**Background**

Bomb disposal teams need a tracked robot that goes to a suspect object while its operator stays at a distance. Many of these objects lie in buses, trains and aircraft, or at the top of a staircase. The robot must therefore be narrow, yet still reach, grip, lift and drag. About 60 a year will be built. It is a middle-priced product for its class.

**Goals**

- Look at, grip and carry objects up to 220 mm across.
- Lift 8 kg at full stretch straight ahead, and 20 kg with the arm drawn in.
- Grip at 1,500 mm above the floor, and at 1,000 mm ahead of the tracks.
- Drag a load of 91 kg. Each towing point takes 900 N.
- Drive at 6 km/h on the level and climb stairs of 40 degrees.
- Show the operator the way ahead, the gripper, and an overview from at least 900 mm up.
- Carry the team's inert training dummy beside the arm. It weighs 1.4 kg, is about 670 mm long and 43 mm across its mounts, and has two M4 threads in each flank, 130 mm apart.

**Constraints**

- Width at most 480 mm with the arm in line.
- Mass at most 85 kg with the dummy fitted.
- At least 60 mm free under the hull.
- 24 V supply, to suit the team's chargers.
- Work by radio or by tether.
- If the link or the power fails, the robot must stop, stay where it is and keep hold of its load.
- Work in rain, dust and loose gravel.
- The team changes batteries, tracks and wheels itself with hand tools.

# The design

**What the loads ask**

From shoulder to gripped load the arm is about 1.33 m long, so 8 kg asks 8 × 9.81 × 1.33 = 104 N m of the shoulder. The arm and tool cradle roughly double that. I estimate 209 N m at the shoulder, 115 at the elbow and 38 at the wrist.

The design mass is 78.5 kg with the dummy fitted, 6 kg of it ballast in the tail. A 40 degree stair pulls back with 78.5 × 9.81 × sin 40° = 495 N. At the belt's 115 mm radius that is 28 N m a side.

**Two tracks in a narrow width**

Two 70 mm tracks beside a 270 mm hull, with 11 mm gaps, make 432 mm. With 200 mm risers, the noses of a 40 degree stair stand 200 / sin 40° = 311 mm apart. The flat track is 600 mm long, shorter than two such pitches, so at moments it rides on one nose.

Powered flippers would cure this, but the width limit leaves only 24 mm a side for them. Instead, a trailing anti-flip bar puts its rollers 290 mm behind the rear axle and lengthens the base to 890 mm. A lockable gas spring holds it, and it is raised by hand.

A toothed belt on one driven sprocket would not slip, but a lost belt would strand the robot. I drive all three axles a side by 06B chain and let solid rubber tyres drive the belt by friction. Without belts, and with the bar raised, the robot still runs on six wheels. The tyres squeeze the corded belt to about 400 N. At a friction of 0.5 over half a turn, one end wheel passes 800 × 3.8 / 5.8 = 525 N, against 248 N a side on the stair.

Each side has a 300 W right-angle gearmotor with a spring brake. It gives the axles 13 N m continuously and 40 N m at peak. Stairs are therefore short-time work. At 40 N m the chain pulls 40 / 0.0229 = 1,750 N. Acetal skid shoes between the wheels back the lower run on stair edges.

**An arm that holds without power**

Planetary drives with brakes would be more efficient, but each joint would need a brake. A single-start worm with a 4.8 degree lead angle locks itself and needs none. The price is an efficiency of about 0.43.

| Joint | Motor and gearing | Gives | Needs |
|---|---|---|---|
| Shoulder | 12 N m × 40/22 × 28 × 0.43 | 260 N m | 209 N m |
| Elbow | 7.5 N m × 40/22 × 28 × 0.43 | 160 N m | 115 N m |
| Wrist | 3 N m × 40 × 0.43 | 51 N m | 38 N m |
| Turret | 10 N m × 40/46 × 28 × 0.43 | 104 N m | 209 × sin 20° = 71 N m on a 20 degree side slope |

Turret, shoulder and elbow each have the same steel worm and bronze wheel on 50 mm centres. I expect such a set to last only near 100 N m. Scaled by the cube, 209 N m wants about 64 mm. The arm's belly would then swing 98 mm below the shoulder, where the turret plate lies at 91 mm. A higher shoulder would raise the weight, so I kept 50 mm and accepted the wear. But stripped teeth drop the arm: the shoulder must get the 64 mm set and the elbow a 53 mm set, in a wider and deeper arm that stands over 7 mm higher. Both sets would only just carry their loads, so their wear is to be tested.

The shoulder motor could sit in the turret, but its side covers have 33.5 mm of room and the motor is 40 mm thick. Both motors lie end to end in the upper arm instead, with 16 mm between them. The arm is two milled 6061 shells, 49 mm wide together. The worm's thrust, 209 / 0.035 = 6 kN, goes through angular contact bearings into blocks set in 3 mm recesses, so the screws don't carry it.

The shoulder and elbow wheels each sit on a 25 mm shaft with two keys. At 209 N m they press on the bronze with 8,360 / (3 × 20) = 139 MPa. One key would double that.

The forearm is a 38.1 mm square tube with 3.2 mm walls. The payload bends its root with 53 N m, which gives 11 MPa.

**A claw that turns endlessly**

A grip motor that turned with the claw would need a slip ring. I keep both motors still, one above the other. One turns the hollow roll spindle. The other turns an M8 screw inside it, which moves a bronze push rod, and the grip motor follows the roll. Parallelogram fingers with 127 mm links keep the pads parallel up to 250 mm. The screw holds the grip without power. I expect 200 N at the pads.

**One cable through the joints**

Separate leads for every motor and sensor would crowd the 12 mm bores of the shafts. Four equal joint boards sit along the way instead, and a single line of cable, at most 4 mm thick, links them with power, bus and video. It passes the turret spindle and both shafts, with loose turns beside the wheels. Outside cables serve the wrist and claw.

Two 12 V, 8 Ah lead blocks give 24 V. The control board drops the main contactor when the link is lost, and the stop button opens the same coil circuit.

**What 60 a year allows**

Moulds pay only for rubber and for repeated plastic pieces: 720 rim halves, 1,920 track guides, 360 tyres and 120 tracks a year. Both halves of a wheel are alike, with 3.5 mm walls and drafted ribs. The hull is laser-cut and bent 5052 sheet, welded. Most other structural pieces are milled or turned 6061, and shafts, worms and ballast are steel. Motors, bearings, chains, seals, cameras and radios are bought.

**Assembly and service**

The welded hull takes the ballast, anti-flip bar, electronics, gearmotors, axle units and battery. The deck is built aside with turret, arm, mast and antennas, then hinged at the rear and latched in front. Small hatches would be drier, but chains and boards need the whole opening. The deck's gas spring helps the lift with 400 N × 0.185 m = 74 N m.

Wheels go on as a set in their track. Three pins and four screws free a side. The cradle comes last, on one M16 bolt.

**Check against the brief**

The model below doesn't have the larger worm sets, the stronger grip drive, the roll brake, the belt tensioners, the tilt sensor, the push rod's wiper and the larger track fuse yet; all of them hold up its release.

- **Width:** met, 432 mm of the 480 allowed.
- **Mass:** 78.5 kg by design, and more with the larger worm sets; to be weighed.
- **Clearance:** met, 70 mm under the hull against 60. The lowered anti-flip bar hangs 4 mm above the floor behind it.
- **Reach:** met, about 1,660 mm up against 1,500, and 1,160 mm ahead at shoulder height against 1,000, even with the claw wide open.
- **Opening:** met, 250 mm for objects of 220.
- **8 kg at full stretch:** missed, as the shoulder's worm wheel will wear fast and the elbow's works past its limit. The robot itself stands. Without ballast it would carry only 6.5 kg with the cradle, so two steel blocks in the tail add 6 kg, for 6.5 + 6 × 0.65 / 1.28 = 9.5 kg ahead. They sit behind the rear chains, one on each side of the cables, and are screwed to the rear wall. Sideways with the cradle, tipping over the cleats' outer edge, I expect (78.5 × 0.21 − 10.7) / 1.12 = 5 kg. From joint angles, a tilt sensor of its own and a preset load, the control board must stop the arm before the robot tips; that sensor isn't in the model yet.
- **20 kg drawn in:** missed with the claw level, which asks 83 N m of the wrist. The claw must hang about 60 degrees down or steeper, with the load no more than 0.4 m ahead of the front axle. Held by friction alone, the load needs 196 / 400 = 0.49 at the pads. Wet loads may slip, so the grip motor must be geared down to press with 400 N, where 196 / 800 = 0.25 is enough. The push links work on a lever of about 32 mm, so this pulls the screw with 2 × 400 × 127 / 32 = 3,200 N. It must get a thrust bearing beside its 608 bearing; screw and links are to be checked for it. Will the buyer accept 20 kg with the claw hanging?
- **Towing points:** not shown. 900 N straight out gives 45 MPa in the M6 thread of an eye, but bending of the 4.8 mm hull wall round its nut is to be worked out, and the wall backed if it yields. The front eyes sit on the hull's front wall, beside the camera, and face forward. Upright on the handle, a forward pull would bend them with 900 N × 0.019 m = 17 N m; facing forward there, they would stand ahead of the tracks and meet the stairs first.
- **Dragging 91 kg:** to be tested. At a friction of 0.5 it takes 446 N, so the tracks must grip at 0.58, and the motors run above their continuous rating.
- **Speed:** met, 17.8 rad/s × 0.115 m = 2.05 m/s, or 7.4 km/h against 6.
- **Stairs:** torque is there for short climbs, but both track motors then draw 2 × 15 × 28 / 13 = 65 A, and dragging 59 A, through a 40 A fuse. Fuse, leads, the 60 A distribution block and battery must be sized for it; balance and heating are to be tested.
- **Views:** met, by five cameras. The overview camera stands at 1,022 mm, against 900, with the mast raised.
- **Dummy:** met, the cradle sides stand 43 mm apart and take its four M4 screws at 130 mm.
- **24 V:** met, two 12 V blocks in series; whether the team's chargers suit lead is to be asked.
- **Radio and tether:** the robot has both. The operator's console is a separate design, so the link is to be tested.
- **Holding without power:** missed at the claw's roll. Tracks, main arm joints and grip hold by brake, worm or screw. The brakes must be shown to hold the stair's 28 N m a side, and worms that creep when shaken need motor brakes too. Roll, pan and tilt have no brakes, and a claw that creeps round also turns the push rod on its screw; to be tested. That could drop the load, so the roll motor must get a spring brake, and the claw housing more room for it than the 16 mm now free behind the motor.
- **Rain, dust and gravel:** seals and a deck gasket squeezed by 30% keep water and dust out of the hull, and the guides' tabs on both sides of the tyres keep the belt on; to be tested, above all with stones between tyre and belt. The claw's push rod lacks a seal and must get a wiper.
- **Service by the team:** met for the batteries, behind two latches and two screws. Tracks and wheels need only hand tools, but guiding three wheels in a tight belt onto their axles is to be tested.
- **Price:** not costed yet; to be done before release.

Other weak spots remain:

- Both track motors at rated load empty the battery in 8 / 30 h, or 16 minutes at best; lead blocks give less at such a current. The buyer must name the running time needed.
- The bridges for shoulder and elbow sit inside the closed arm and may overheat if rated load lasts. The joint boards switch them off when hot; the worms then hold the arm. Their cooling is to be worked out.
- The arm's 15 A fuse keeps all joints from pulling fully at once.
- The belts have no tensioner, so 0.5 mm of tyre wear, the whole squeeze, leaves them slack; each must get one.
- A screw, not a quick lock, holds each antenna's hinge.

design.py (build123d, millimetres) builds the pieces and their assembly, and ends with product, the parts list, where each made piece names the folder of its shop programs. Part 1 of 5:

FILE: design.py
"""Tracked bomb disposal robot: six chain-driven wheels in two tracks, a turret, a worm-driven arm, a rolling parallel claw and a camera mast."""
import math
from collections import defaultdict, namedtuple
from contextlib import contextmanager
from functools import cache

from build123d import *


# The robot faces -y; its right side is -x. Pairs (y, z) lie in the side view.
BOTH = (-1, 1)
PLATE_2, PLATE_3, PLATE_5, PLATE_6, PLATE_8, PLATE_10 = 1.9, 3.04, 4.76, 6.35, 7.94, 9.53  # stock gauges
PLAY, TIGHT = 0.1, 0.01  # between faces that slip into each other; mean interference of bearing rings (k6, N7) and keys (P9)
# Screws in tapped holes take thread locker, which also seals those that pass a wall; shells, lids and covers close on flange sealant

# Running gear
AXLE_Z, AXLE_PITCH = 135, 300
AXLES = {"rear": AXLE_PITCH, "middle": 0, "front": -AXLE_PITCH}
TRACK_X, TRACK_W = 181, 70
TYRE_R, TYRE_W, TYRE_NOTCHES = 110, 44, 12
BELT_IN, BELT_OUT = 113, 117  # radii round the end wheels
CORD_T, TYRE_SQUEEZE = 0.8, 0.5  # the corded belt squeezes the tyres, which tensions it to about 400 N
CLEATS, GUIDES, BELT_RIBS = 32, 16, 128
GUIDE_PHASE = 43  # the first guide stands so far above the front axle
GUIDE_H, GUIDE_BAR = 48, BELT_IN - TYRE_R
GUIDE_SCREWS, GUIDE_BOSS, GUIDE_GRIP = [(-23, 0), (23, 0)], 8, 3.4  # bosses through the belt carry the screws' heads
RIM_WALL, RIM_R, RIM_H, RIM_BOLTS, RIM_PCD = 3.5, 88, 21.5, 5, 104
RIM_FILLET = RIM_WALL / 2  # inside the hub and under the flange
GATE_FLAT = 0.8  # depth of the flat on the rim's edge, which keeps the gate's vestige off the tyre
SLEEVE_D, SLEEVE_IN, SLEEVE_OUT, STUB_D, CROSS_PIN = 25, -24, 33, 17, 28  # from the wheel's middle
CLIP_Z = -SLEEVE_D - 0.7
CARRIER_D, CARRIER_FLANGE, CARRIER_PCD, CARRIER_IN, CARRIER_OUT = 50, 7, 69, -17, 21  # from the hull's side
CARRIER_SHIFT = 1  # play of a carrier in its holes, which sets the slack of the chains
CHAIN_PITCH, SPROCKET_TEETH, SPROCKET_T, SPROCKET_L = 9.525, 15, 5.3, 16.5  # ISO 06B-1
SPROCKET_R = CHAIN_PITCH / 2 / math.sin(math.pi / SPROCKET_TEETH)
AXLE_LINKS, MOTOR_LINKS, AXLE_KEY = 78, 34, 22
GEARMOTOR_X, GEARMOTOR_Y = 68, AXLE_PITCH - (MOTOR_LINKS - SPROCKET_TEETH) / 2 * CHAIN_PITCH
GEARMOTOR_HOLES = [(28 * a, 26 * b) for a in BOTH for b in BOTH]
GEARMOTOR_FOOT, GEARMOTOR_FEET = 36, [(x, 24) for x in (-80, -30, 30, 80)]
SKID_Y, SKID_Z, SKID_TOP, SKID_W = AXLE_PITCH / 2, 42, 103, 40
SKID_SCREWS, SKID_BOLTS = [(-15, 45), (15, 45)], [(-15, 46), (15, 46)]

# Hull and deck
HULL_X, HULL_FRONT, HULL_REAR = 135, -354, 390
HULL_BOTTOM, HULL_KNEE, HULL_TOP, HULL_BEND = 70, 118, 199.5, 6
HULL_IN, FLOOR_Z = HULL_X - PLATE_6, HULL_BOTTOM + PLATE_5
DECK_UNDER, DECK_SEAT, DECK_RIM, DECK_SKIN, DECK_Z = 197, 201, 203, 209, 213
DECK_OPEN, DECK_STOP_Y, GASKET_T = 40, -328, 5
PROP_X, PROP_FOOT, PROP_TOP = -119.5, (270, 88), (60, 187)  # the gas spring under the deck
LUG_FACE, LUG_SCREWS = PROP_X + 3.2, [(-98, PROP_TOP[0] + 12 * s) for s in BOTH]
CAMERA_Z, CAMERA_HOLES = 171, [(19 * a, 19 * b) for a in BOTH for b in BOTH]
LATCH_X, KEEPER_Y, LATCH_LIFT, LATCH_LEAN = 100, HULL_FRONT + 9, 16, 30
LATCH_HOLES = [(17 * a, z) for a in BOTH for z in (151, 182)]
KEEPER_HOLES = [(s * LATCH_X + 16 * a, KEEPER_Y) for s in BOTH for a in BOTH]
HANDLE_Z, HANDLE_H, HANDLE_SCREW = 123, 22, 69
FRONT_EYES, REAR_EYES = [(-50, 171), (50, 171)], [(-104, 179), (104, 179)]
BALLAST_X, BALLAST_W, BALLAST_HOLES = 86, 82, [(-28, 133), (28, 133)]
BALLAST_SCREWS = [(s * BALLAST_X + x, z) for s in BOTH for x, z in BALLAST_HOLES]
HINGE, REAR_BAR, REAR_X, REAR_T = (404, 229), (433, 263), 70, 12
REAR_SCREWS = [(s * (REAR_X + REAR_T / 2), z) for s in BOTH for z in (150, 184)]
KNUCKLE_W, KNUCKLE_X, KNUCKLE_Y = 27, 56, 377
KNUCKLE_SCREWS = [(s * KNUCKLE_X + 8 * a, KNUCKLE_Y) for s in BOTH for a in BOTH]
RAIL, RAIL_X, RAIL_FRONT, RAIL_L = 25.4, 117, -332, 620  # one-inch T-slot profile
RAIL_SCREWS = [(s * RAIL_X, y) for s in BOTH for y in (-300, -20, 260)]
REST_Y, REST_Z = 112, 251
SPEAKER_AT, SPEAKER_SCREWS = (-55, -32), [(0, -30), (0, 30)]
PANEL_AT, PANEL_W, PANEL_L, PANEL_H = (-5, 278), 110, 80, 42
PANEL_SCREWS, PANEL_ROOM, PANEL_SEAL = [(-50, 0), (50, 0)], (82, 64, 8), (89, 71, 11.5)
PANEL_GLAND, PANEL_SWITCH, PANEL_JACK, PANEL_TETHER, PANEL_STOP = (14, -21), (-33, -20), (-9, -22), (15, 17), (-25, 17)

# Electrics in the hull
BATTERY, BATTERY_Y, STRAP_GAP, TRAY_HALF = (151, 65, 94), -60, 4, 77.5
STRAP_SCREWS = [(0, -80), (0, 80)]
BOARD_T, BOARD_POST = 1.6, 6
JOINT_BOARD, JOINT_BOARD_HOLES = (100, 30), [(-46, 0), (46, 0)]
CONTROL_BOARD, CONTROL_BOARD_HOLES = (110, 70), [(51 * a, 31 * b) for a in BOTH for b in BOTH]
JOINT_PLUGS = {"in": (-37, 0), "out": (35.5, 0), "motor A": (-19, 10), "motor B": (21, 10), "sensor A": (-31, -11.3), "sensor B": (31, -11.3)}
CONTROL_PLUGS = {"supply": (48, 19), "tracks": (48, 4), "speaker": (48, -11), "coil": (-48, -12), "mast": (-48, 18), "tether": (-48, 2),
                 "radio": (-36, 28), "video": (33, 28), "arm": (-34, -28), "lights": (34, -28)}
CONTROL_AT, TURRET_BOARD_AT = (0, -260), (0, 45)
LOOM_CLIPS, LOOM_LIFT, LOOM_PITCH = (345, 215), 3.5, 5  # the clips under the deck and on the floor
FLOOR_UNITS = {"Radio modem": ((-40, -168), (56, 30, 22)), "Video transmitter": ((40, -168), (56, 30, 18)), "Track driver": ((0, 300), (86, 64, 26)),
               "Contactor": ((-102, -60), (30, 60, 28)), "Fuse holder": ((102, -60), (30, 56, 22)), "Converter": ((102, 60), (30, 70, 20)),
               "Distribution block": ((-102, 60), (30, 70, 22))}  # place, size

# Anti-flip bar
FLIP_PIVOT, FLIP_ROLLER, FLIP_LIFT = (412, 100), (590, 28), 25
STRUT_TOP, STRUT_FOOT = (422, 184), (535, 54)
FLIP_BOLTS = [(437 + 19 * k, 66 - 5 * k) for k in range(5)]
FLIP_SCREWS = [(0, 136), (0, 166)]
ROLLER_D, ROLLER_W, ROLLER_X = 48, 22, 12

# Worm drives. In a drive's frame the wheel turns about Z, the worm lies along X on the -Y side, and the motor is toward +X
WormSet = namedtuple("WormSet", "module teeth face centre thread seat bearing block_t block_h room shaft key hub_bearing screw screw_y sensor")
ARM_SET = WormSet(2.5, 28, 20, 50, 20, 26, "7202", 15, 42, 21.5, 25, 8, "6805", 4, 16.5, 23)
WRIST_SET = WormSet(1.5, 40, 14, 39, 15, 23, "7000", 11, 31, 16.5, 20, 6, "6804", 3, 12, 20)
LEAD_ANGLE, WORM_BACKLASH, SPUR_BACKLASH = 4.8, 0.2, 0.1
LEDGE, HUB_LIP = 3, 1  # depth of the blocks' recesses; lip behind a joint bearing
GEAR_TEETH, PINION_TEETH, TURRET_TEETH, ROLL_TEETH, SPUR_FACE, SPUR_X = 40, 22, 46, 30, 10, 46  # module 1
MOTOR_X, MOTOR_Y, MOTOR_PLATE_T = 72, (GEAR_TEETH + PINION_TEETH) / 2 - ARM_SET.centre, 8
TURRET_MOTOR_X, TURRET_MOTOR_Y = 30, -(GEAR_TEETH + TURRET_TEETH) / 2 - ARM_SET.centre
Motor = namedtuple("Motor", "d length pilot pcd screw shaft reach key")  # a shaft without a key has a flat
ARM_MOTOR, TURRET_MOTOR = Motor(40, 130, 22, 32, 4, 8, 26, 3), Motor(40, 98, 22, 32, 4, 8, 26, 3)
WRIST_MOTOR, ROLL_MOTOR, GRIP_MOTOR = Motor(32, 86, 16, 26, 3, 8, 20, 0), Motor(32, 92, 16, 26, 3, 8, 28, 3), Motor(26, 84, 14, 21, 3, 6, 19, 0)
BEARINGS = {"6004": (20, 42, 12), "6805": (25, 37, 7), "6804": (20, 32, 7), "608": (8, 22, 7), "7202": (15, 35, 11), "7000": (10, 26, 8)}
KEYS = {3: (3, 1.8, 1.4), 4: (4, 2.5, 1.8), 6: (6, 3.5, 2.8), 8: (7, 4, 3.3)}  # DIN 6885 by width: height, depth in the shaft, depth in the hub
CABLE_BORE = 12

# Turret
TURRET_Y, TURRET_ANGLE = -246, -2.8
TABLE_D, TABLE_Z, TABLE_T = 206, 215, 15
SLEW, SLEW_IN_PCD, SLEW_OUT_PCD, SLEW_BOLTS, SPINDLE_D = (55, 120, 15), 65, 105, 8, 75
SLEW_SUNK = (3.4, 5.4)  # depth of the counterbores in its inner and outer ring
TURRET_WHEEL_Z, DRIVE_PLATE_Z = 163.5, (16.5, 26)
DRIVE_POSTS = [(-56, 42), (56, 42), (-58, -55), (65, -22)]
SHOULDER_AHEAD, SHOULDER_Z = 8, 321
CHEEK_R, CHEEK_H, CHEEK_IN, CHEEK_T, COVER_T = 43, SHOULDER_Z - TABLE_Z - TABLE_T, 25.5, 12, 36
CHEEK_FEET, GROOVE_X = (-33, 33), 66
COVER_SCREWS = [(38.5 * s, y) for s in BOTH for y in (0, -66)]
LIGHT_Y, LIGHT_SCREW = -29, 16
ANCHOR_D, ANCHOR_T, ANCHOR_L, ANCHOR_PCD, ANCHOR_TURN = 64, 5, 18, 52, 30  # the hubs that hold the shoulder's shaft
CAP_T, CAP_SCREWS, BREATHER = 0.91, [(16 * s, y) for s in BOTH for y in (-42, 14)], (-3, -62)

# Upper arm: X from the shoulder toward the elbow, Z to the robot's left
UPPER_ANGLE, ELBOW, UPPER_R, UPPER_HALF = 25.4, (420, 32), 43, 24.5
SHELL_SCREWS = {**{(x, 39): 90 for x in (22, 68, 134, 191, 238, 292)}, (347, 48): 112, (461.5, 10): 0, (290, -38.5): -90, (230, -38.5): -90, (76, -58): 0, (-42, -20): 180}  # the way its notch opens
NOTCH_FLOOR, NOTCH_ROUND = -15, 0.5  # the notches' mouths are rounded for the hand
UPPER_BOARD_AT, BUMPER_AT = (128, 18), (44, 5)
HATCH_T, HATCH_HOLE, HATCH_SCREWS = 2, (102, 32), [(55.5 * a, 10 * b) for a in BOTH for b in BOTH]

# Forearm: X from the elbow toward the wrist, Z to the robot's right
FORE_ANGLE, WRIST, WRIST_Z = 9.5, (484, 14), -10
FORK_TILT, FORK_L, FORK_R, FORK_NOSE, FORK_T = 4.5, 205, 48, 28, 21
FORK_BOLTS, FORK_WINDOW, FORK_BOARD_X = [(148, -12), (148, 12), (186, 0)], 167, 84
LEFT_FORK_L = 196  # the left cheek ends short of the folded claw
FORK_COVER_SCREWS = [(-43.5, 0), (10, -42.5), (10, 42.5), (125, -31), (125, 31)]
TUBE, TUBE_WALL, TUBE_Y, TONGUE, TONGUE_L = 38.1, 3.175, 4, 31.5, 55
TUBE_FROM, TUBE_TO = 238, WRIST[0] - 95
TUBE_BOLTS = (22, 44)  # from each end
WRIST_R, WRIST_TOP, WRIST_HALF, WRIST_SPLIT, WRIST_TAIL = 40, 59, 19, -12.5, -174
WRIST_SCREWS = [(35, 17.5), (-55, 10), (-25, -34), (-85, -20), (-169, 39)]
BAND_T, BAND_Z, BAND_ENDS = 0.61, (-8, 17), (27, -28)
BAND_SCREWS = (-1, 11)
STAY_Z, STAY_END = 36, (157, -27)
SENSOR_LEAD = (13, 13.5)  # way through the motor plate

# Claw: X along the roll axis
CLAW_ANGLE, CLAW_DROP, CLAW_Z = -16.8, 7, -45
CLAW_HALF, CLAW_LOW, CLAW_HIGH, CLAW_TAIL, CLAW_NOSE, CLAW_LID = 19, -29, 49, -32, 195, 2.28
CLAW_LID_SCREWS = [(-25, 5), (10, 42.5), (10, -23.5), (100, -23.5), (171, 42), (171, -23.5)]
FLANGE_PCD = 30
CLAW_MOTOR_X, ROLL_GEAR_X, ROLL_BEARINGS = 124, 150, (176, 188)
HUB_FROM, HUB_TO, HUB_HALF = 199, 224, 13.65
YOKE_SCREWS = [(x, 17 * s) for x in (205, 218) for s in BOTH]
FINGER_PIVOT, FINGER_GAP, FINGER_L, FINGER_LUG = (254, 60), 19, 127, (42, -10)
FINGER_ANGLE, OPENING, PAD_Y = -12, 250, 8
FINGER_PLAY = 0.3  # on each side of a finger link, whose plate is used as rolled
PUSH_L, PUSH_Y, ROD_L, SCREW_PITCH = 55, 24, 64, 1.25
TIP_L, TIP_HALF, TIP_RIB = 78, 15, 10.5
CLAW_CAMERA_SCREWS = [(181, 44.5), (190, 44.5)]

# Tool cradle: X along the fork cheek, from the M16 pivot
BED_Z, BED_W, BED_FROM, BED_TO, BED_LOW, BED_TOP, BED_NOSE = 66, 43, -80, 384, 41, 62, 78
CRADLE_SCREWS = [(-70, 48), (-10, 48), (35, 52), (95, 52), (170, 48), (250, 48), (330, 48), (374, 48), (374, 70)]
CRADLE_BOLTS = CRADLE_SCREWS[2:4]
DUMMY_SCREWS, DUMMY_RODS = [(0, 80), (130, 78)], (96, 123)
SIGHT_X, SIGHT_RAIL, SIGHT_CAMERA, SIGHT_LASER = 95, 150, (7, 207), (7, 170)

# Mast and antennas
MAST_X, MAST_Y, MAST_PIVOT, MAST_LOCK, MAST_KNOB, MAST_FOLD, MAST_SIDE = 85, 343, 245, 360, 325, 64, 25
MAST_TUBE, MAST_INNER, MAST_WALL, MAST_FOOT, MAST_TOP, MAST_LIFT = 25.4, 22.225, 1.5, 233, 560, 200
INNER_WALL, INNER_FOOT, INNER_TOP, MAST_STOP, MAST_CLAMP, PIN_PULL = 3.175, 310, 655, 545, 569, 5
MAST_SCREWS = [(MAST_X + 19 * a, MAST_Y + b) for a in BOTH for b in (-18, 14)]
REAR_CAMERA, REAR_CAMERA_TILT = (62, 415), 20  # behind the mast, above the floor
HEAD_Z, TILT_H, HEAD_SIDE, HEAD_T = 708, 114, 39, 31
ZOOM, ZOOM_L, ZOOM_X = 64, 100, 25
ANTENNA_X, ANTENNA_Y, POST_X, POST_T, ANTENNA_Z, HOLDER_H = 156, 335, 122, 10, 338, 72
POST_FOOT, POST_HOLES = 8, (-19, 19)


# ---------------------------------------------------------------- Sketches and features

CLEAR = {3: 3.4, 4: 4.5, 5: 5.5, 6: 6.6, 8: 9, 10: 11, 16: 17}
PITCH = {3: 0.5, 4: 0.7, 5: 0.8, 6: 1, 8: 1.25, 10: 1.5, 12: 1.75, 16: 2}
WAYS = {"+x": (1, 0, 0), "-x": (-1, 0, 0), "+y": (0, 1, 0), "-y": (0, -1, 0), "+z": (0, 0, 1), "-z": (0, 0, -1)}


def spun(point, angle, about=(0, 0)):
    """A point turned about the origin, then carried to another origin."""
    c, s = math.cos(math.radians(angle)), math.sin(math.radians(angle))
    return about[0] + point[0] * c - point[1] * s, about[1] + point[0] * s + point[1] * c


def shifted(points, by):
    return [(x + by[0], y + by[1]) for x, y in points]


def ring_of(count, pcd, start=0):
    return [spun((pcd / 2, 0), start + 360 * k / count) for k in range(count)]


def outline(*corners, r=0):
    """A polygon; a corner's third number is its radius, which is r where there is none."""
    points, arcs = [Vector(c[0], c[1]) for c in corners], []
    for k, (p, corner) in enumerate(zip(points, corners)):
        radius = corner[2] if len(corner) > 2 else r
        u, v = (points[k - 1] - p).normalized(), (points[(k + 1) % len(points)] - p).normalized()
        half = math.radians(u.get_angle(v)) / 2
        leg = radius / math.tan(half)
        arcs.append((p + u * leg, p + (u + v).normalized() * (radius / math.sin(half) - radius), p + v * leg) if radius else (p,))
    edges = []
    for arc, following in zip(arcs, arcs[1:] + arcs[:1]):
        if len(arc) == 3:
            edges.append(Edge.make_three_point_arc(*arc))
        if (following[0] - arc[-1]).length > 1e-6:
            edges.append(Edge.make_line(arc[-1], following[0]))
    return Face(Wire(edges))


def rect(x0, y0, x1, y1, r=0):
    return outline((x0, y0), (x1, y0), (x1, y1), (x0, y1), r=r)


def square(w, h, r=0, at=(0, 0)):
    return rect(at[0] - w / 2, at[1] - h / 2, at[0] + w / 2, at[1] + h / 2, r)


def disc(d, at=(0, 0)):
    return Face(Wire.make_circle(d / 2, Plane((at[0], at[1], 0))))


def link(a, ra, b, rb):
    """Two circles and the tangents between them."""
    heading, lean = math.degrees(math.atan2(b[1] - a[1], b[0] - a[0])), math.degrees(math.acos((ra - rb) / math.dist(a, b)))
    p = [spun((ra, 0), heading + t, a) for t in (lean, 180, -lean)]
    q = [spun((rb, 0), heading + t, b) for t in (-lean, 0, lean)]
    return Face(Wire([Edge.make_three_point_arc(*p), Edge.make_line(p[2], q[0]), Edge.make_three_point_arc(*q), Edge.make_line(q[2], p[0])]))


def slot(a, b, w):
    return link(a, w / 2, b, w / 2)


def plane(along, level):
    """The sketch plane across an axis: points on it are (y, z), (x, z) or (x, y)."""
    return {"x": Plane.YZ.offset(level), "y": Plane.XZ.offset(-level), "z": Plane.XY.offset(level)}[along]


def pad(sketch, start, end, along="z", mode=Mode.ADD):
    """Extrudes one face or several between two levels."""
    faces = sketch if isinstance(sketch, list) else [sketch]
    extrude([plane(along, min(start, end)) * face for face in faces], amount=abs(end - start), dir=WAYS["+" + along], mode=mode)


def cut(sketch, start, end, along="z"):
    pad(sketch, start, end, along, Mode.SUBTRACT)


def taper(first, start, last, end, along="z", mode=Mode.ADD):
    """A drafted extrusion from one face to a like one."""
    loft([plane(along, start) * first, plane(along, end) * last], ruled=True, mode=mode)


def holes(points, d, start, end, along="z"):
    cut([disc(d, p) for p in points], start, end, along)


def tapped(points, m, start, end, along="z"):
    """Blind threads; the tap drill goes two pitches deeper."""
    holes(points, m, start, end, along)
    holes(points, round(m - PITCH[m], 1), start, end + math.copysign(2 * PITCH[m], end - start), along)


def facing(way, level=0, point=(0, 0), spin=0):
    """A place on a sketch plane, with its Z axis pointing that way."""
    origin = plane(way[1], level).from_local_coords(point)
    return Location(Plane(origin, x_dir=(0, 1, 0) if way[1] == "x" else (1, 0, 0), z_dir=WAYS[way])) * Rot(0, 0, spin)


def countersunk(points, m, start, end, along="z"):
    """Holes for ISO 10642 screws whose heads lie flush at start."""
    holes(points, CLEAR[m], start, end, along)
    cone = Solid.make_cone(1.12 * m, m / 2, 0.62 * m)
    add([facing(("+" if end > start else "-") + along, start, p) * cone for p in points], mode=Mode.SUBTRACT)


def turned(*steps, lead=0.5, mode=Mode.ADD):
    """A shaft or bore about Z, given as z, diameter, z, diameter, ... z, with a lead-in chamfer at both ends."""
    corners = [(d / 2, z) for k, d in enumerate(steps[1::2]) for z in (steps[2 * k], steps[2 * k + 2])]
    (r0, z0), (r1, z1), out = corners[0], corners[-1], lead if mode == Mode.SUBTRACT else -lead
    if lead:
        corners = [(r0 + out, z0), (r0, z0 + lead), *corners[1:-1], (r1, z1 - lead), (r1 + out, z1)]
    revolve(Plane.XZ * outline((0, z0), *corners, (0, z1)), Axis.Z, mode=mode)


def bored(*steps, lead=0.3):
    turned(*steps, lead=lead, mode=Mode.SUBTRACT)


def hexagon(flats):
    return outline(*ring_of(6, flats / math.cos(math.pi / 6)))


def keyseat(d, w, middle, length, twin=False):
    """The seat of a square-ended key in a shaft about Z, on its +X side; a twin lies opposite."""
    seat = plane("x", d / 2 - KEYS[w][1]) * slot((0, middle - length / 2), (0, middle + length / 2), w - TIGHT)
    for angle in (0, 180) if twin else (0,):
        extrude(Rot(0, 0, angle) * seat, amount=d / 2, dir=spun((1, 0), angle), mode=Mode.SUBTRACT)


def keyway(d, w, start, end, twin=False):
    reach = d / 2 + KEYS[w][2]
    cut(rect(-reach if twin else 0, -w / 2, reach, w / 2), start, end)


def gear_outline(module, teeth, backlash, helix=0):
    """Involute teeth of 20 degrees; one tooth stands on +X."""
    stretch = 1 / math.cos(math.radians(helix))
    pitch_r, angle = module * teeth * stretch / 2, math.atan(math.tan(math.radians(20)) * stretch)
    base, root, tip = pitch_r * math.cos(angle), pitch_r - 1.25 * module, pitch_r + module

    def flank(r, side, tooth):
        a = math.acos(base / max(r, base))
        half = (math.pi * module / 2 - backlash) * stretch / (2 * pitch_r) + math.tan(angle) - angle - math.tan(a) + a
        return spun((r, 0), 360 * tooth / teeth + side * math.degrees(half))

    edges, foot = [], max(base, root) if base - root > 0.1 else root
    for k in range(teeth):
        for side in BOTH:
            edges.append(Edge.make_three_point_arc(*[flank(r, side, k) for r in (foot, (foot + tip) / 2, tip)]))
            if foot > root:
                edges.append(Edge.make_line(flank(root, side, k), flank(foot, side, k)))
        edges.append(Edge.make_three_point_arc(flank(tip, -1, k), spun((tip, 0), 360 * k / teeth), flank(tip, 1, k)))
        edges.append(Edge.make_line(flank(root, 1, k), flank(root, -1, k + 1)))
    return Face(Wire(edges))


# ---------------------------------------------------------------- Parts list

PIECES = {}
AL, AL_SHEET, STAINLESS, BAR_STAINLESS, GEAR_STEEL, BRONZE = "aluminium 6061-T6", "aluminium 5052-H32", "stainless steel 304", "stainless steel 303", "alloy steel 42CrMo4", "phosphor bronze"
ANODISED, POWDER, BRIGHT = "#25262b anodised", "#222326 paint", "stainless steel"


def made(name, material=AL, finish=ANODISED, **more):
    """Enters the piece that a function builds in the parts list."""
    PIECES[name] = {"folder": name.lower().replace(" ", "_"), "material": material, "finish": finish, **more}
    return cache


def bought(name, what, material="steel", finish="steel", **more):
    PIECES[name] = {"bought": what, "material": material, "finish": finish, **more}
    return cache


def threads(points, m, start, end, along="z", male=False, pitch=None):
    ends = [[list(plane(along, level).from_local_coords(p)) for level in (start, end)] for p in points]
    return [{"male": male, "d": m, "pitch": pitch or PITCH[m], "from": a, "to": b} for a, b in ends]


ORIGIN = [(0, 0)]


# ---------------------------------------------------------------- Hull and deck

def tub_outline(inset, top):
    """The hull's side view, with its sloped nose and tail."""
    slope, slide, r = HULL_KNEE - HULL_BOTTOM, inset * math.tan(math.pi / 8), HULL_BEND + PLATE_5 - inset
    front, rear = HULL_FRONT + inset, HULL_REAR - inset
    return outline((front, top), (front, HULL_KNEE + slide, r), (HULL_FRONT + slope + slide, HULL_BOTTOM + inset, r),
                   (HULL_REAR - slope - slide, HULL_BOTTOM + inset, r), (rear, HULL_KNEE + slide, r), (rear, top))


def unit_feet(name):
    """The two screw holes of a unit on the hull's floor, from its middle."""
    w, length, _ = FLOOR_UNITS[name][1]
    return [(s * (w / 2 + 5), 0) if w > length else (0, s * (length / 2 + 5)) for s in BOTH]


FLOOR_SCREWS = [p for name, (place, _) in FLOOR_UNITS.items() for p in shifted(unit_feet(name), place)]
FLOOR_POSTS, BOARD_BOSSES = shifted(CONTROL_BOARD_HOLES, CONTROL_AT), shifted(JOINT_BOARD_HOLES, TURRET_BOARD_AT)
MOTOR_FEET = [(s * (GEARMOTOR_X + out), GEARMOTOR_Y + y) for s in BOTH for y, out in GEARMOTOR_FEET]
LATCH_SCREWS = [p for s in BOTH for p in shifted(LATCH_HOLES, (s * LATCH_X, 0))]
HANDLE_SCREWS = [(s * HANDLE_SCREW, HANDLE_Z + 14) for s in BOTH]
CARRIER_HOLES = ring_of(4, CARRIER_PCD, 45)


@made("Hull tub", AL_SHEET, POWDER)
def make_hull_tub():
    front, rear, floor = (HULL_FRONT, HULL_FRONT + PLATE_5, "y"), (HULL_REAR, HULL_REAR - PLATE_5, "y"), (HULL_BOTTOM, FLOOR_Z)
    with BuildPart() as tub:
        pad(tub_outline(0, HULL_TOP), -HULL_IN, HULL_IN, "x")
        cut(tub_outline(PLATE_5, HULL_TOP + 1), -HULL_IN, HULL_IN, "x")
        holes([(0, CAMERA_Z)], 42.4, *front)
        holes(shifted(CAMERA_HOLES, (0, CAMERA_Z)), CLEAR[4], *front)
        holes(LATCH_SCREWS, 4, *front)
        holes(HANDLE_SCREWS + FRONT_EYES, CLEAR[6], *front)
        holes(REAR_SCREWS, CLEAR[6], *rear)
        holes(REAR_EYES + BALLAST_SCREWS, CLEAR[6], *rear)
        holes(FLIP_SCREWS, CLEAR[5], *rear)
        holes(FLOOR_SCREWS + shifted(STRAP_SCREWS, (0, BATTERY_Y)), 4, *floor)
        holes(FLOOR_POSTS, 3, *floor)
        countersunk(MOTOR_FEET, 5, *floor)
    return tub.part


@made("Hull side", AL_SHEET, POWDER)
def make_hull_side():
    with BuildPart() as side:
        pad(tub_outline(0, HULL_TOP), 0, PLATE_6)
        holes([(y, AXLE_Z) for y in AXLES.values()], CARRIER_D + CARRIER_SHIFT, 0, PLATE_6)
        holes([PROP_FOOT], 6, 0, PLATE_6)  # for the gas spring's pin; a screw shuts it on the left
        holes([p for y in AXLES.values() for p in shifted(CARRIER_HOLES, (y, AXLE_Z))], 5, 0, PLATE_6)
        holes([p for s in BOTH for p in shifted(SKID_SCREWS, (s * SKID_Y, SKID_TOP))], 5, 0, PLATE_6)
    return side.part


@made("Ballast block", "steel C45", POWDER)
def make_ballast_block():  # it stands on the floor behind the chains; its back clears the screws and nuts on the rear wall
    wall = HULL_REAR - PLATE_5
    with BuildPart() as block:
        pad(outline((330, FLOOR_Z), (336, FLOOR_Z), (wall, 124), (wall, 143), (wall - 9.7, 143), (wall - 9.7, 189), (330, 189)), -BALLAST_W / 2, BALLAST_W / 2, "x")
        tapped(BALLAST_HOLES, 6, wall, wall - 13, "y")
    return block.part


@made("Deck stop", AL_SHEET, POWDER)
def make_deck_stop():  # the deck and the arm bear on two of these, and not on the gasket
    with BuildPart() as stop:
        pad(rect(-15, -14, 15, 0, 2), 0, PLATE_6)
    return stop.part


@made("Deck gasket", "foam", "black rubber")
def make_deck_gasket():  # closed-cell EPDM, squeezed by 30%
    with BuildPart() as gasket:
        pad(rect(-HULL_X, HULL_FRONT, HULL_X, HULL_REAR), 0, GASKET_T)
        cut(rect(-HULL_IN, HULL_FRONT + PLATE_5, HULL_IN, HULL_REAR - PLATE_5, 2), 0, GASKET_T)
    return gasket.part


POST_SCREWS = [(s * POST_X, ANTENNA_Y + y) for s in BOTH for y in POST_HOLES]
DECK_POSTS = [(x, TURRET_Y - y) for x, y in DRIVE_POSTS]


@made("Deck")
def make_deck():
    turret, lug = [(0, TURRET_Y)], PROP_TOP[0]
    with BuildPart() as deck:
        pad(rect(-HULL_X, HULL_FRONT, HULL_X, HULL_REAR, 2), DECK_RIM, DECK_Z)
        pad(rect(1 - HULL_IN, HULL_FRONT + 5.7, HULL_IN - 1, HULL_REAR - 5.7, 6), DECK_UNDER, DECK_RIM)  # spigot
        cut(outline((-104, -172), (104, -172), (104, 228), (-104, 228), (-104, lug + 40), (-88, lug + 22), (-88, lug - 22), (-104, lug - 40), r=12), DECK_UNDER, DECK_SKIN)
        pad([disc(7, p) for p in BOARD_BOSSES], DECK_RIM, DECK_SKIN)
        tapped(BOARD_BOSSES, 3, DECK_RIM, DECK_RIM + 6)
        tapped(POST_SCREWS, 5, DECK_Z, DECK_Z - 10)
        holes(turret, SLEW[1], DECK_UNDER, DECK_SEAT)
        holes(turret, 90, DECK_SEAT, DECK_Z)  # seat of the 75 x 90 shaft seal
        tapped(shifted(ring_of(SLEW_BOLTS, SLEW_OUT_PCD), turret[0]), 5, DECK_SEAT, DECK_SEAT + 7.5)
        tapped(DECK_POSTS, 6, DECK_UNDER, DECK_UNDER + 11.5)
        tapped(KEEPER_HOLES, 4, DECK_Z, DECK_Z - 8)
        cut(square(*PANEL_ROOM, PANEL_AT), DECK_UNDER, DECK_Z)
        holes(RAIL_SCREWS + KNUCKLE_SCREWS + MAST_SCREWS + LUG_SCREWS, CLEAR[5], DECK_UNDER, DECK_Z)
        holes(shifted(PANEL_SCREWS, PANEL_AT) + shifted(SPEAKER_SCREWS, SPEAKER_AT), CLEAR[4], DECK_UNDER, DECK_Z)
        holes([(0, REST_Y)], CLEAR[6], DECK_UNDER, DECK_Z)
        holes([SPEAKER_AT], 6 + PLAY, DECK_UNDER, DECK_Z)
    return deck.part


@made("Gas spring lug", finish="aluminium")
def make_gas_spring_lug():
    top = DECK_UNDER - PROP_TOP[1]
    with BuildPart() as lug:
        pad(outline((0, -8), (5, -13, 5), (5, -18), (24, -18), (24, 18), (5, 18), (5, 13, 5), (0, 8), r=2), -7, top)
        holes(shifted(LUG_SCREWS, (-LUG_FACE, -PROP_TOP[0])), 5, -7, top)
        holes(ORIGIN, 6, 0, 3.5, "x")
        tapped(ORIGIN, 5, 3.5, 15, "x")
    return lug.part


@made("Deck rail", "aluminium 6063-T6", "aluminium")
def make_deck_rail():
    half = RAIL / 2
    side = [(half + 1, 3.25), (half - 2.2, 3.25), (half - 2.2, 7.2), (half - 3.8, 7.2), (4.6, 2.9)]
    with BuildPart() as rail:
        pad(square(RAIL, RAIL, 1.5), 0, RAIL_L)
        cut([outline(*[spun(p, 90 * k) for p in side + [(x, -y) for x, y in side[::-1]]], r=0.5) for k in range(4)], 0, RAIL_L)
        bored(0, 6, 12, 5, RAIL_L - 12, 6, RAIL_L, lead=0)
    return rail.part


@made("Rail cap", AL_SHEET)
def make_rail_cap():
    with BuildPart() as cap:
        pad(square(RAIL, RAIL, 2), 0, PLATE_3)
        holes(ORIGIN, CLEAR[6], 0, PLATE_3)
    return cap.part


@made("Front handle")
def make_front_handle():
    screws = shifted(HANDLE_SCREWS, (0, -HANDLE_Z))
    side = [(38, 0), (78, 0), (78, -22, 4), (62, -22, 8), (52, -50, 14)]
    with BuildPart() as handle:
        pad(outline(*side, *[(-c[0], *c[1:]) for c in side[::-1]], (-38, -35, 10), (38, -35, 10)), 0, HANDLE_H)
        holes(screws, CLEAR[6], 0, -30, "y")
        holes(screws, 11, -14, -30, "y")
    return handle.part


@made("Rear bracket")
def make_rear_bracket():
    with BuildPart() as bracket:
        pad(outline((HULL_REAR, 138), (HULL_REAR + 22, 138, 8), (HULL_REAR + 26, 205, 30), (REAR_BAR[0] + 20, REAR_BAR[1] + 4, 14),
                    (REAR_BAR[0] - 2, REAR_BAR[1] + 19, 14), (HULL_REAR, 238, 14)), -REAR_T / 2, REAR_T / 2)
        holes([HINGE], 8.2, -REAR_T, REAR_T)
        holes([REAR_BAR], CLEAR[8], -REAR_T, REAR_T)
        tapped([(z, 0) for _, z in REAR_SCREWS[:2]], 6, HULL_REAR, HULL_REAR + 13, "x")
    return bracket.part


@made("Rear handle")
def make_rear_handle():
    with BuildPart() as bar:
        turned(-REAR_X, 25, REAR_X)
        for s in BOTH:
            tapped(ORIGIN, 8, s * REAR_X, s * (REAR_X - 15))
    return bar.part


@made("Deck knuckle")
def make_deck_knuckle():
    r, foot, wall, (c, s) = HINGE[1] - DECK_Z, KNUCKLE_Y - HINGE[0], HULL_REAR - HINGE[0], spun((1, 0), DECK_OPEN)
    heel = [((wall + r * s) / c, -r, 6.5), (r, (wall - r * c) / s, 3)]  # it meets the hull when the deck is open
    with BuildPart() as knuckle:
        pad(outline((foot - 7, -r), *heel, (r, r, r), (-8, r, r), (foot - 7, -1, 3)), -KNUCKLE_W / 2, KNUCKLE_W / 2)
        holes(ORIGIN, 8, -KNUCKLE_W, KNUCKLE_W)
        tapped([(foot, 8 * s) for s in BOTH], 5, -r, 10 - r, "y")
    return knuckle.part


@made("Arm rest")
def make_arm_rest():
    h = REST_Z - DECK_Z
    with BuildPart() as post:
        turned(0, 30, h - 7, 37, h)
        tapped(ORIGIN, 6, 0, 14)
        tapped(ORIGIN, 6, h, h - 13)
    return post.part


@made("Connector box")
def make_connector_box():
    w, length, r = PANEL_SEAL
    with BuildPart() as box:
        pad(square(PANEL_W, PANEL_L, 6), 0, PANEL_H)
        cut(square(*PANEL_ROOM), 0, PANEL_H - 5)
        cut(square(w + 3.3, length + 3.3, r + 1.65) - square(w - 3.3, length - 3.3, r - 1.65), 0, 1.9)  # groove for a cord of 2.5
        tapped(PANEL_SCREWS, 4, 0, 10)
        holes([PANEL_GLAND, PANEL_TETHER, PANEL_STOP], 16, 0, PANEL_H)
        holes([PANEL_SWITCH], 12, 0, PANEL_H)
        holes([PANEL_JACK], 6, 0, PANEL_H)
    return box.part


@made("Battery tray", AL_SHEET, "aluminium")
def make_battery_tray():
    x, t = TRAY_HALF, PLATE_2
    with BuildPart() as tray:
        pad(outline((-x - t, 20), (-x - t, 0, 2 + t), (x + t, 0, 2 + t), (x + t, 20), (x, 20), (x, t, 2), (-x, t, 2), (-x, 20)), -88, 88, "y")
        holes(STRAP_SCREWS, CLEAR[4], 0, t)
    return tray.part


@made("Battery strap", AL_SHEET, "aluminium")
def make_battery_strap():
    y, h, t = BATTERY[1] + STRAP_GAP, BATTERY[2] + STRAP_GAP, PLATE_2
    side = [(y, h, 2), (y, 0, 2 + t), (88, 0), (88, t), (y + t, t, 2), (y + t, h + t, 2 + t)]
    with BuildPart() as strap:
        pad(outline(*side, *[(-c[0], *c[1:]) for c in side[::-1]]), -20, 20, "x")
        holes(STRAP_SCREWS, CLEAR[4], 0, t)
    return strap.part


@made("Battery pad", "foam", "black rubber")
def make_battery_pad():  # squeezed by a third under the strap
    with BuildPart() as cushion:
        pad(square(40, 56, 2), 0, 1.5 * STRAP_GAP)
    return cushion.part


def bare_board(size, fixings):
    with BuildPart() as board:
        pad(square(*size), 0, BOARD_T)
        holes(fixings, 3.2, 0, BOARD_T)
    return board.part


@made("Control board", "FR4", "green plastic")
def make_control_board():
    return bare_board(CONTROL_BOARD, CONTROL_BOARD_HOLES)


@made("Joint board", "FR4", "green plastic")
def make_joint_board():
    return bare_board(JOINT_BOARD, JOINT_BOARD_HOLES)


# ---------------------------------------------------------------- Running gear

WHEEL_OUT = TRACK_X - HULL_X
ROWS = [CARRIER_IN - k * SPROCKET_L for k in (1, 2)]  # inner faces of the two sprockets on an axle


@made("Axle", BAR_STAINLESS, BRIGHT)
def make_axle():
    with BuildPart() as axle:
        turned(ROWS[1] + 0.5, 20 + TIGHT, 13, 25, WHEEL_OUT + SLEEVE_IN, STUB_D - 0.2, WHEEL_OUT + SLEEVE_OUT + 1)
        keyseat(20, 6, ROWS[0], AXLE_KEY)
        tapped(ORIGIN, 6, ROWS[1] + 0.5, ROWS[1] + 12.5)
        holes([(0, WHEEL_OUT + CROSS_PIN)], 5.1, -STUB_D, STUB_D, "x")
    return axle.part


def carrier_blank():
    with BuildPart() as blank:
        turned(CARRIER_IN, CARRIER_D, 0, 81, CARRIER_FLANGE, CARRIER_D, CARRIER_OUT)
        bored(CARRIER_IN, 42 - TIGHT, -5, 37, 1, 42 - TIGHT, CARRIER_OUT)  # seats of two 6004 bearings and a 25 x 42 seal
    return blank.part


@made("Axle carrier")
def make_axle_carrier():
    with BuildPart() as carrier:
        add(carrier_blank())
        cut(disc(60.5) - disc(50.5), 0, 2.7)  # groove of a 52 x 3.5 O-ring
        holes(CARRIER_HOLES, 5 + CARRIER_SHIFT, 0, CARRIER_FLANGE)
    return carrier.part


@made("Gearmotor bracket", AL_SHEET, "aluminium")
def make_gearmotor_bracket():
    floor, t = FLOOR_Z - AXLE_Z, PLATE_5
    with BuildPart() as bracket:
        pad(outline((38, 0), (floor, 0, HULL_BEND + t), (floor, GEARMOTOR_FOOT), (floor + t, GEARMOTOR_FOOT), (floor + t, t, HULL_BEND), (38, t)), -90, 90, "x")
        cut([slot((x - 2, y), (x + 2, y), CLEAR[6]) for x, y in GEARMOTOR_HOLES] + [slot((-2, 0), (2, 0), 30)], 0, t)  # slots tension the chain
        holes(GEARMOTOR_FEET, CLEAR[5], floor, floor + t, "y")
    return bracket.part


@made("Coupler sleeve", STAINLESS, BRIGHT)
def make_coupler_sleeve():
    with BuildPart() as sleeve:
        turned(SLEEVE_IN, SLEEVE_D, SLEEVE_OUT)
        bored(SLEEVE_IN, STUB_D, SLEEVE_OUT)
        holes([(0, CROSS_PIN)], 5.1, -SLEEVE_D, SLEEVE_D, "x")
    return sleeve.part


RIM_HOLES = ring_of(RIM_BOLTS, RIM_PCD)


@made("Coupler disc", STAINLESS, BRIGHT)
def make_coupler_disc():
    with BuildPart() as spider:
        pad(outline(*[(*spun((r, 0), 72 * k + turn), round_off) for k in range(RIM_BOLTS) for r, turn, round_off in ((78, 0, 9), (26, 36, 10))]), -PLATE_3 / 2, PLATE_3 / 2)
        holes(ORIGIN, SLEEVE_D + 0.2, -PLATE_3, PLATE_3)
        holes(RIM_HOLES, CLEAR[6], -PLATE_3, PLATE_3)
    return spider.part


RIM_SEAT = [(74, 0), (80, 7.5), (80.7, RIM_H - RIM_WALL, RIM_FILLET), (RIM_R, RIM_H - RIM_WALL)]


@made("Rim half", "PA6-GF30", "black plastic")
def make_rim_half():
    bore, w, flat = SLEEVE_D / 2 + PLAY, RIM_WALL, RIM_R - GATE_FLAT
    with BuildPart() as rib:
        taper(rect(24, -1.5, 78.5, 1.5), w - 1, rect(24, -1, 78.5, 1), RIM_H - 3)
        cut(outline((26, 20), (45, 10), (62, 10), (77, 20)), -2, 2, "y")
        cut(outline((73, 0), (80, 0), (80, 9), (73, 2)), -2, 2, "y")
    with BuildPart() as rim:
        revolve(Plane.XZ * outline((bore, 17), (bore, 17 + w), (25.3, 17 + w, 2), (26.2, w, 2), (72.3, w, 3), (76.6, 9, 4), (77.4, RIM_H, 3), (RIM_R - 0.06, RIM_H),
                                   *RIM_SEAT[::-1], (22.8, 0), (21.9, 17, RIM_FILLET)), Axis.Z)
        add([Rot(0, 0, (k + 0.5) * 360 / RIM_BOLTS) * rib.part for k in range(RIM_BOLTS)])
        holes(RIM_HOLES, CLEAR[6], 0, w)
        cut(outline((flat, RIM_H - w), (RIM_R + 1, RIM_H - w), (RIM_R + 1, RIM_H), (flat - 0.06, RIM_H)), -RIM_R, RIM_R, "y")
    return rim.part


def tyre(notches):
    half = TYRE_W / 2
    side = [*[(r, z + PLATE_3 / 2, *radius) for r, z, *radius in RIM_SEAT], (RIM_R, half), (TYRE_R - 11, half - 1, 10), (TYRE_R + TYRE_SQUEEZE, 12, 10)]
    with BuildPart() as ring:
        revolve(Plane.XZ * outline(*side, *[(c[0], -c[1], *c[2:]) for c in side[::-1]]), Axis.Z)
        if notches:
            notch = [(TYRE_R + 1, -13), (TYRE_R - 6, -10), (TYRE_R - 6, 10), (TYRE_R + 1, 13)]
            cut([outline(*[spun(p, (k + 0.5) * 360 / notches) for p in notch]) for k in range(notches)], -half, half)
    return ring.part


@made("Tyre", "rubber NR", "#56585c rubber")
def make_tyre():
    return tyre(0)


@made("Drive tyre", "rubber NR", "#56585c rubber")
def make_drive_tyre():
    return tyre(TYRE_NOTCHES)


def along_track(share):
    """The place on the belt's inner face at that share of its length: X across the belt, Z toward the wheels."""
    r = (BELT_IN + BELT_OUT) / 2
    half = math.pi * r + 2 * AXLE_PITCH
    lap, s = divmod(2 * half * share + math.radians(90 - GUIDE_PHASE) * r, half)
    bend, run = min(s, math.pi * r), max(s - math.pi * r, 0)
    return Rot(0, 0, 180 * lap) * Pos(run - AXLE_PITCH, 0) * Rot(0, 0, math.degrees(bend / r)) * Location(Plane((0, BELT_IN, 0), x_dir=(0, 0, 1), z_dir=(0, -1, 0)))


GUIDE_PLACES = [along_track(k / GUIDES) for k in range(GUIDES)]


@cache
def track_moulding():
    half, ends = TRACK_W / 2, ((-AXLE_PITCH, 0), (AXLE_PITCH, 0))
    with BuildPart() as cleat:
        taper(square(TRACK_W - 0.4, 36), -2, square(TRACK_W - 12, 19), BELT_IN - AXLE_Z)
    with BuildPart() as rib:
        pad(outline((-4, -1), (4, -1), (2.5, GUIDE_BAR), (-2.5, GUIDE_BAR)), -half, half, "x")
    with BuildPart() as belt:
        pad(slot(*ends, 2 * BELT_OUT), -half, half)
        cut(slot(*ends, 2 * BELT_IN), -half, half)
        add([along_track((k + 0.5) / CLEATS) * cleat.part for k in range(CLEATS)])
        add([along_track(k / BELT_RIBS) * rib.part for k in range(BELT_RIBS) if k % (BELT_RIBS // GUIDES)])
    return belt.part


def cord_band():
    ends = (-AXLE_PITCH, 0), (AXLE_PITCH, 0)
    with BuildPart() as band:
        pad(slot(*ends, BELT_IN + BELT_OUT + CORD_T) - slot(*ends, BELT_IN + BELT_OUT - CORD_T), -TRACK_W / 2, TRACK_W / 2 - 3)
    return band.part


def belt_holes():
    add([place * Pos(*p, -6) * Solid.make_cylinder(GUIDE_BOSS / 2, 8) for place in GUIDE_PLACES for p in GUIDE_SCREWS], mode=Mode.SUBTRACT)


@made("Track", "rubber NR", "#5d5e60 rubber")
def make_track():
    with BuildPart() as track:
        add(track_moulding())
        add(cord_band(), mode=Mode.SUBTRACT)
        belt_holes()
    return track.part


@bought("Track cord", "endless woven polyester belt carcass 67 x 0.8, 100 N/mm", "fabric", "#5d5e60 rubber", grams=110)
def make_track_cord():
    with BuildPart() as cord:
        add(cord_band())
        belt_holes()
    return cord.part


def guide_window(side, reach=36):
    """The drafted window in a guide's tab."""
    return Solid.make_loft([(plane("x", side * x) * slot((0, 18), (0, GUIDE_H - 10), 7 + (x - 26) / 15)).outer_wire() for x in (26, reach)], True)


def guide_blank():
    with BuildPart() as tab:
        pad(outline((-9.8, 1), (9.8, 1), (8.5, GUIDE_H, 7), (-8.5, GUIDE_H, 7)), 26, 34, "x")
        pad(outline((27.8, 1), (32.2, 1), (31.3, GUIDE_H + 1), (28.7, GUIDE_H + 1)), -11, 11, "y", Mode.INTERSECT)
        taper(disc(8.6, GUIDE_SCREWS[1]), 1, disc(8, GUIDE_SCREWS[1]), 10)
        taper(rect(25, -1.3, 30, 1.3), 1, rect(25, -1.1, 30, 1.1), 9)
    with BuildPart() as guide:
        taper(square(66, 20.2, 1), 0, square(65.8, 20, 0.9), GUIDE_BAR)
        add([tab.part, Rot(0, 0, 180) * tab.part])
        for p in GUIDE_SCREWS:
            taper(disc(GUIDE_BOSS - 0.2, p), -GUIDE_GRIP, disc(GUIDE_BOSS, p), 0)
            taper(disc(3.4, p), -GUIDE_GRIP, disc(3.3, p), 0, mode=Mode.SUBTRACT)
            taper(disc(3.3, p), 0, disc(3.5, p), 10, mode=Mode.SUBTRACT)
    return guide.part


@made("Track guide", "PA6-GF30", "black plastic")
def make_track_guide():
    with BuildPart() as guide:
        add(guide_blank())
        add([guide_window(s) for s in BOTH], mode=Mode.SUBTRACT)
    return guide.part


@made("Skid shoe", "acetal (POM)", "black plastic")
def make_skid_shoe():
    low = SKID_Z - SKID_TOP
    with BuildPart() as shoe:
        pad(outline((-36, 0), (36, 0), (72, low), (-72, low), r=3), -SKID_W / 2, SKID_W / 2)
        cut(outline((-40, -20), (40, -20), (59, low + 8), (-59, low + 8), r=7), -SKID_W / 2, SKID_W / 2 - 6)
        tapped([(x, 0) for x, _ in SKID_BOLTS], 5, 0, -13, "y")
    return shoe.part


@made("Skid bracket")
def make_skid_bracket():
    with BuildPart() as bracket:
        pad(outline((0, 0), (54, 0), (54, 5), (5, 5, 5), (5, 56), (0, 56)), -23, 23, "x")
        pad(outline((1, 1), (54, 1), (54, 5), (5, 56), (1, 56)), -2.5, 2.5, "x")
        holes(SKID_SCREWS, CLEAR[5], 0, 5)
        holes(SKID_BOLTS, CLEAR[5], 0, 5, "y")
    return bracket.part


# ---------------------------------------------------------------- Anti-flip bar

@made("Flip bracket")
def make_flip_bracket():
    half = PLATE_10 / 2 - 0.2
    with BuildPart() as bracket:
        pad(outline((HULL_REAR, 196), (HULL_REAR, 86, 10), (FLIP_PIVOT[0] + 14, 86, 13), (FLIP_PIVOT[0] + 14, 112, 10), (HULL_REAR + 20, 130, 10), (HULL_REAR + 20, 166, 8),
                    (STRUT_TOP[0] + 9, 180, 8), (STRUT_TOP[0] + 9, 196, 9)), -half, half)
        holes([FLIP_PIVOT, STRUT_TOP], 8, -half, half)
        tapped([(z, 0) for _, z in FLIP_SCREWS], 5, HULL_REAR, HULL_REAR + 12.5, "x")
    return bracket.part


@made("Flip plate")
def make_flip_plate():
    (y0, z0), (y1, z1) = FLIP_PIVOT, FLIP_ROLLER
    with BuildPart() as plate:
        pad(outline((y0 - 16, z0 + 28, 14), (y0 - 10, 66, 12), (y1 + 10, z1 - 16, 12), (y1 + 17, z1 + 8, 12), (STRUT_FOOT[0] + 2, 66, 30), (480, 74, 80)), 0, PLATE_6)
        holes([FLIP_PIVOT, STRUT_FOOT], 8, 0, PLATE_6)
        holes([FLIP_ROLLER], 10, 0, PLATE_6)
        holes(FLIP_BOLTS, CLEAR[4], 0, PLATE_6)
    return plate.part

@made("Flip spacer")
def make_flip_spacer():
    with BuildPart() as spacer:
        pad(slot(FLIP_BOLTS[0], FLIP_BOLTS[-1], 16), 0, PLATE_10)
        holes(FLIP_BOLTS, CLEAR[4], 0, PLATE_10)
    return spacer.part


ROLLER_END = ROLLER_X + ROLLER_W + 0.3


@made("Roller axle", BAR_STAINLESS, BRIGHT)
def make_roller_axle():
    with BuildPart() as axle:
        turned(-ROLLER_END, 9.95, -PLATE_10 / 2, 14, PLATE_10 / 2, 9.95, ROLLER_END)  # the collar is clamped between the plates
        for s in BOTH:
            tapped(ORIGIN, 6, s * ROLLER_END, s * (ROLLER_END - 12))
    return axle.part


@made("Flip roller", "acetal (POM)", "light grey plastic")
def make_flip_roller():
    with BuildPart() as roller:
        turned(0, ROLLER_D, ROLLER_W, lead=4)
        bored(0, 10.2, ROLLER_W)
    return roller.part


# ---------------------------------------------------------------- Worm drives

def wheel_radius(size):
    return size.module * size.teeth / 2 / math.cos(math.radians(LEAD_ANGLE))


def worm_lead(size):
    return math.pi * size.module / math.cos(math.radians(LEAD_ANGLE))


def hub_face(size):
    """The level at which a joint's bearings begin."""
    return {ARM_SET: UPPER_HALF, WRIST_SET: WRIST_HALF}[size] - HUB_LIP - BEARINGS[size.hub_bearing][2]


def worm_blank(size):
    (bore, _, width), tip = BEARINGS[size.bearing], 2 * (size.centre - wheel_radius(size) + size.module)
    tail = (12, SPUR_X + SPUR_FACE) if size is ARM_SET else (8, 50)
    with BuildPart() as blank:
        turned(-size.seat - width, bore + TIGHT, -size.seat, bore + 4, -size.thread, tip, size.thread, bore + 4, size.seat, bore + TIGHT, size.seat + width, *tail)
    return blank.part


def worm(size):
    """One right-hand start; a groove faces +X at z = 0."""
    m, lead, pitch_r, flank = size.module, worm_lead(size), size.centre - wheel_radius(size), math.tan(math.radians(20))
    gap = [(pitch_r + h, s * (lead / 4 + h * flank)) for h, s in ((-1.2 * m, -1), (1.2 * m, -1), (1.2 * m, 1), (-1.2 * m, 1))]
    turn = Solid.sweep(Plane.XZ * outline(*gap), Wire([Edge.make_helix(lead, lead, pitch_r)]), is_frenet=True)
    count = math.ceil(size.thread / lead + 0.5)
    with BuildPart() as shaft:
        add(Rot(0, 0, 90) * worm_blank(size))
        for k in range(-count, count):
            add(Pos(0, 0, k * lead) * turn, mode=Mode.SUBTRACT, clean=False)
        if size is ARM_SET:
            keyseat(12, 4, SPUR_X + 1, 12)
        else:
            cut(rect(3, -4, 5, 4), 39, 50)  # flat for the coupling's set screw
    return shaft.part


def wheel_blank(size):
    with BuildPart() as blank:
        turned(-size.face / 2, 2 * (wheel_radius(size) + size.module), size.face / 2, lead=0)
        bored(-size.face / 2, size.shaft, size.face / 2)
    return blank.part


def worm_wheel(size):
    twist = math.degrees(size.face * math.tan(math.radians(LEAD_ANGLE)) / wheel_radius(size))
    teeth = Pos(0, 0, -size.face / 2) * Rot(0, 0, -twist / 2) * gear_outline(size.module, size.teeth, WORM_BACKLASH, LEAD_ANGLE)
    with BuildPart() as wheel:
        add(Solid.extrude_linear_with_rotation(teeth, (0, 0, 0), (0, 0, size.face), twist))
        bored(-size.face / 2, size.shaft, size.face / 2)
        keyway(size.shaft, size.key, -size.face, size.face, twin=size is ARM_SET)
    return wheel.part


def block_screws(size):
    return [(s * (size.seat + size.block_t / 2), a * size.screw_y - size.centre) for s in BOTH for a in BOTH]


def bearing_block(size):
    _, outer, width = BEARINGS[size.bearing]
    with BuildPart() as block:
        pad(rect(0, -size.block_h / 2, size.block_t, size.block_h / 2, 3.5), -size.room, size.room)
        holes(ORIGIN, outer - TIGHT, 0, width, "x")
        holes(ORIGIN, outer - 5, width, size.block_t, "x")
        for s in BOTH:
            tapped([(size.block_t / 2, a * size.screw_y) for a in BOTH], size.screw, s * size.room, s * (size.room - 2 * size.screw))
    return block.part


def plate_screws(x, y):
    """The two screws in each edge of a motor plate, whose motor's face is at x."""
    return [(x - MOTOR_PLATE_T / 2, y + 4 * s) for s in BOTH]


def motor_seat(motor, y=0, depth=MOTOR_PLATE_T):
    holes([(y, 0)], motor.pilot, -depth, 0, "x")
    holes(shifted(ring_of(4, motor.pcd, 45), (y, 0)), CLEAR[motor.screw], -MOTOR_PLATE_T, 0, "x")


def motor_plate(motor, room, leads=()):
    with BuildPart() as plate:
        pad(square(motor.d, 2 * room, 1), -MOTOR_PLATE_T, 0, "x")
        motor_seat(motor)
        if leads:
            holes(leads, 3.5, -MOTOR_PLATE_T, 0, "x")
        for s in BOTH:
            tapped(plate_screws(0, 0), 3, s * room, s * (room - 6.5))
    return plate.part


def pinion(teeth, hub_d, hub_l):
    """Teeth from z = 0 up, and below them a hub with a keyway on +X and a set screw on +Y."""
    with BuildPart() as gear:
        pad(gear_outline(1, teeth, SPUR_BACKLASH), 0, SPUR_FACE)
        pad(disc(hub_d), -hub_l, 0)
        bored(-hub_l, 8, SPUR_FACE)
        keyway(8, 3, -hub_l, SPUR_FACE)
        holes([(0, -3.5)], 4, 0, hub_d, "y")
    return gear.part


@made("Arm worm", GEAR_STEEL, "steel")
def make_arm_worm():
    return worm(ARM_SET)


@made("Wrist worm", GEAR_STEEL, "steel")
def make_wrist_worm():
    return worm(WRIST_SET)


@made("Arm worm wheel", BRONZE, "bronze")
def make_arm_worm_wheel():
    return worm_wheel(ARM_SET)


@made("Wrist worm wheel", BRONZE, "bronze")
def make_wrist_worm_wheel():
    return worm_wheel(WRIST_SET)


@made("Arm bearing block", finish="aluminium")
def make_arm_bearing_block():
    return bearing_block(ARM_SET)


@made("Wrist bearing block", finish="aluminium")
def make_wrist_bearing_block():
    return bearing_block(WRIST_SET)


@made("Arm motor plate", finish="aluminium")
def make_arm_motor_plate():
    return motor_plate(ARM_MOTOR, ARM_SET.room)


@made("Wrist motor plate", finish="aluminium")
def make_wrist_motor_plate():
    return motor_plate(WRIST_MOTOR, WRIST_SET.room, [SENSOR_LEAD])


@made("Spur gear", GEAR_STEEL, "steel")
def make_spur_gear():
    with BuildPart() as gear:
        pad(gear_outline(1, GEAR_TEETH, SPUR_BACKLASH), 0, SPUR_FACE)
        pad(disc(20), -9, 0)
        bored(-9, 12, SPUR_FACE)
        keyway(12, 4, -9, SPUR_FACE)
        holes([(0, -2.8)], 4, 0, 10, "y")
    return gear.part


@made("Arm pinion", GEAR_STEEL, "steel")
def make_arm_pinion():
    return pinion(PINION_TEETH, 19, 7.5)


@made("Turret pinion", GEAR_STEEL, "steel")
def make_turret_pinion():
    return pinion(TURRET_TEETH, 19, 7.5)


@made("Roll pinion", GEAR_STEEL, "steel")
def make_roll_pinion():
    return pinion(ROLL_TEETH, 19, 14)


@made("Wrist coupling", BAR_STAINLESS, BRIGHT)
def make_wrist_coupling():
    with BuildPart() as sleeve:
        turned(-11, 18, 11)
        bored(-11, 8, 11)
        holes([(0, -6), (0, 6)], 4, 0, 9, "x")
    return sleeve.part
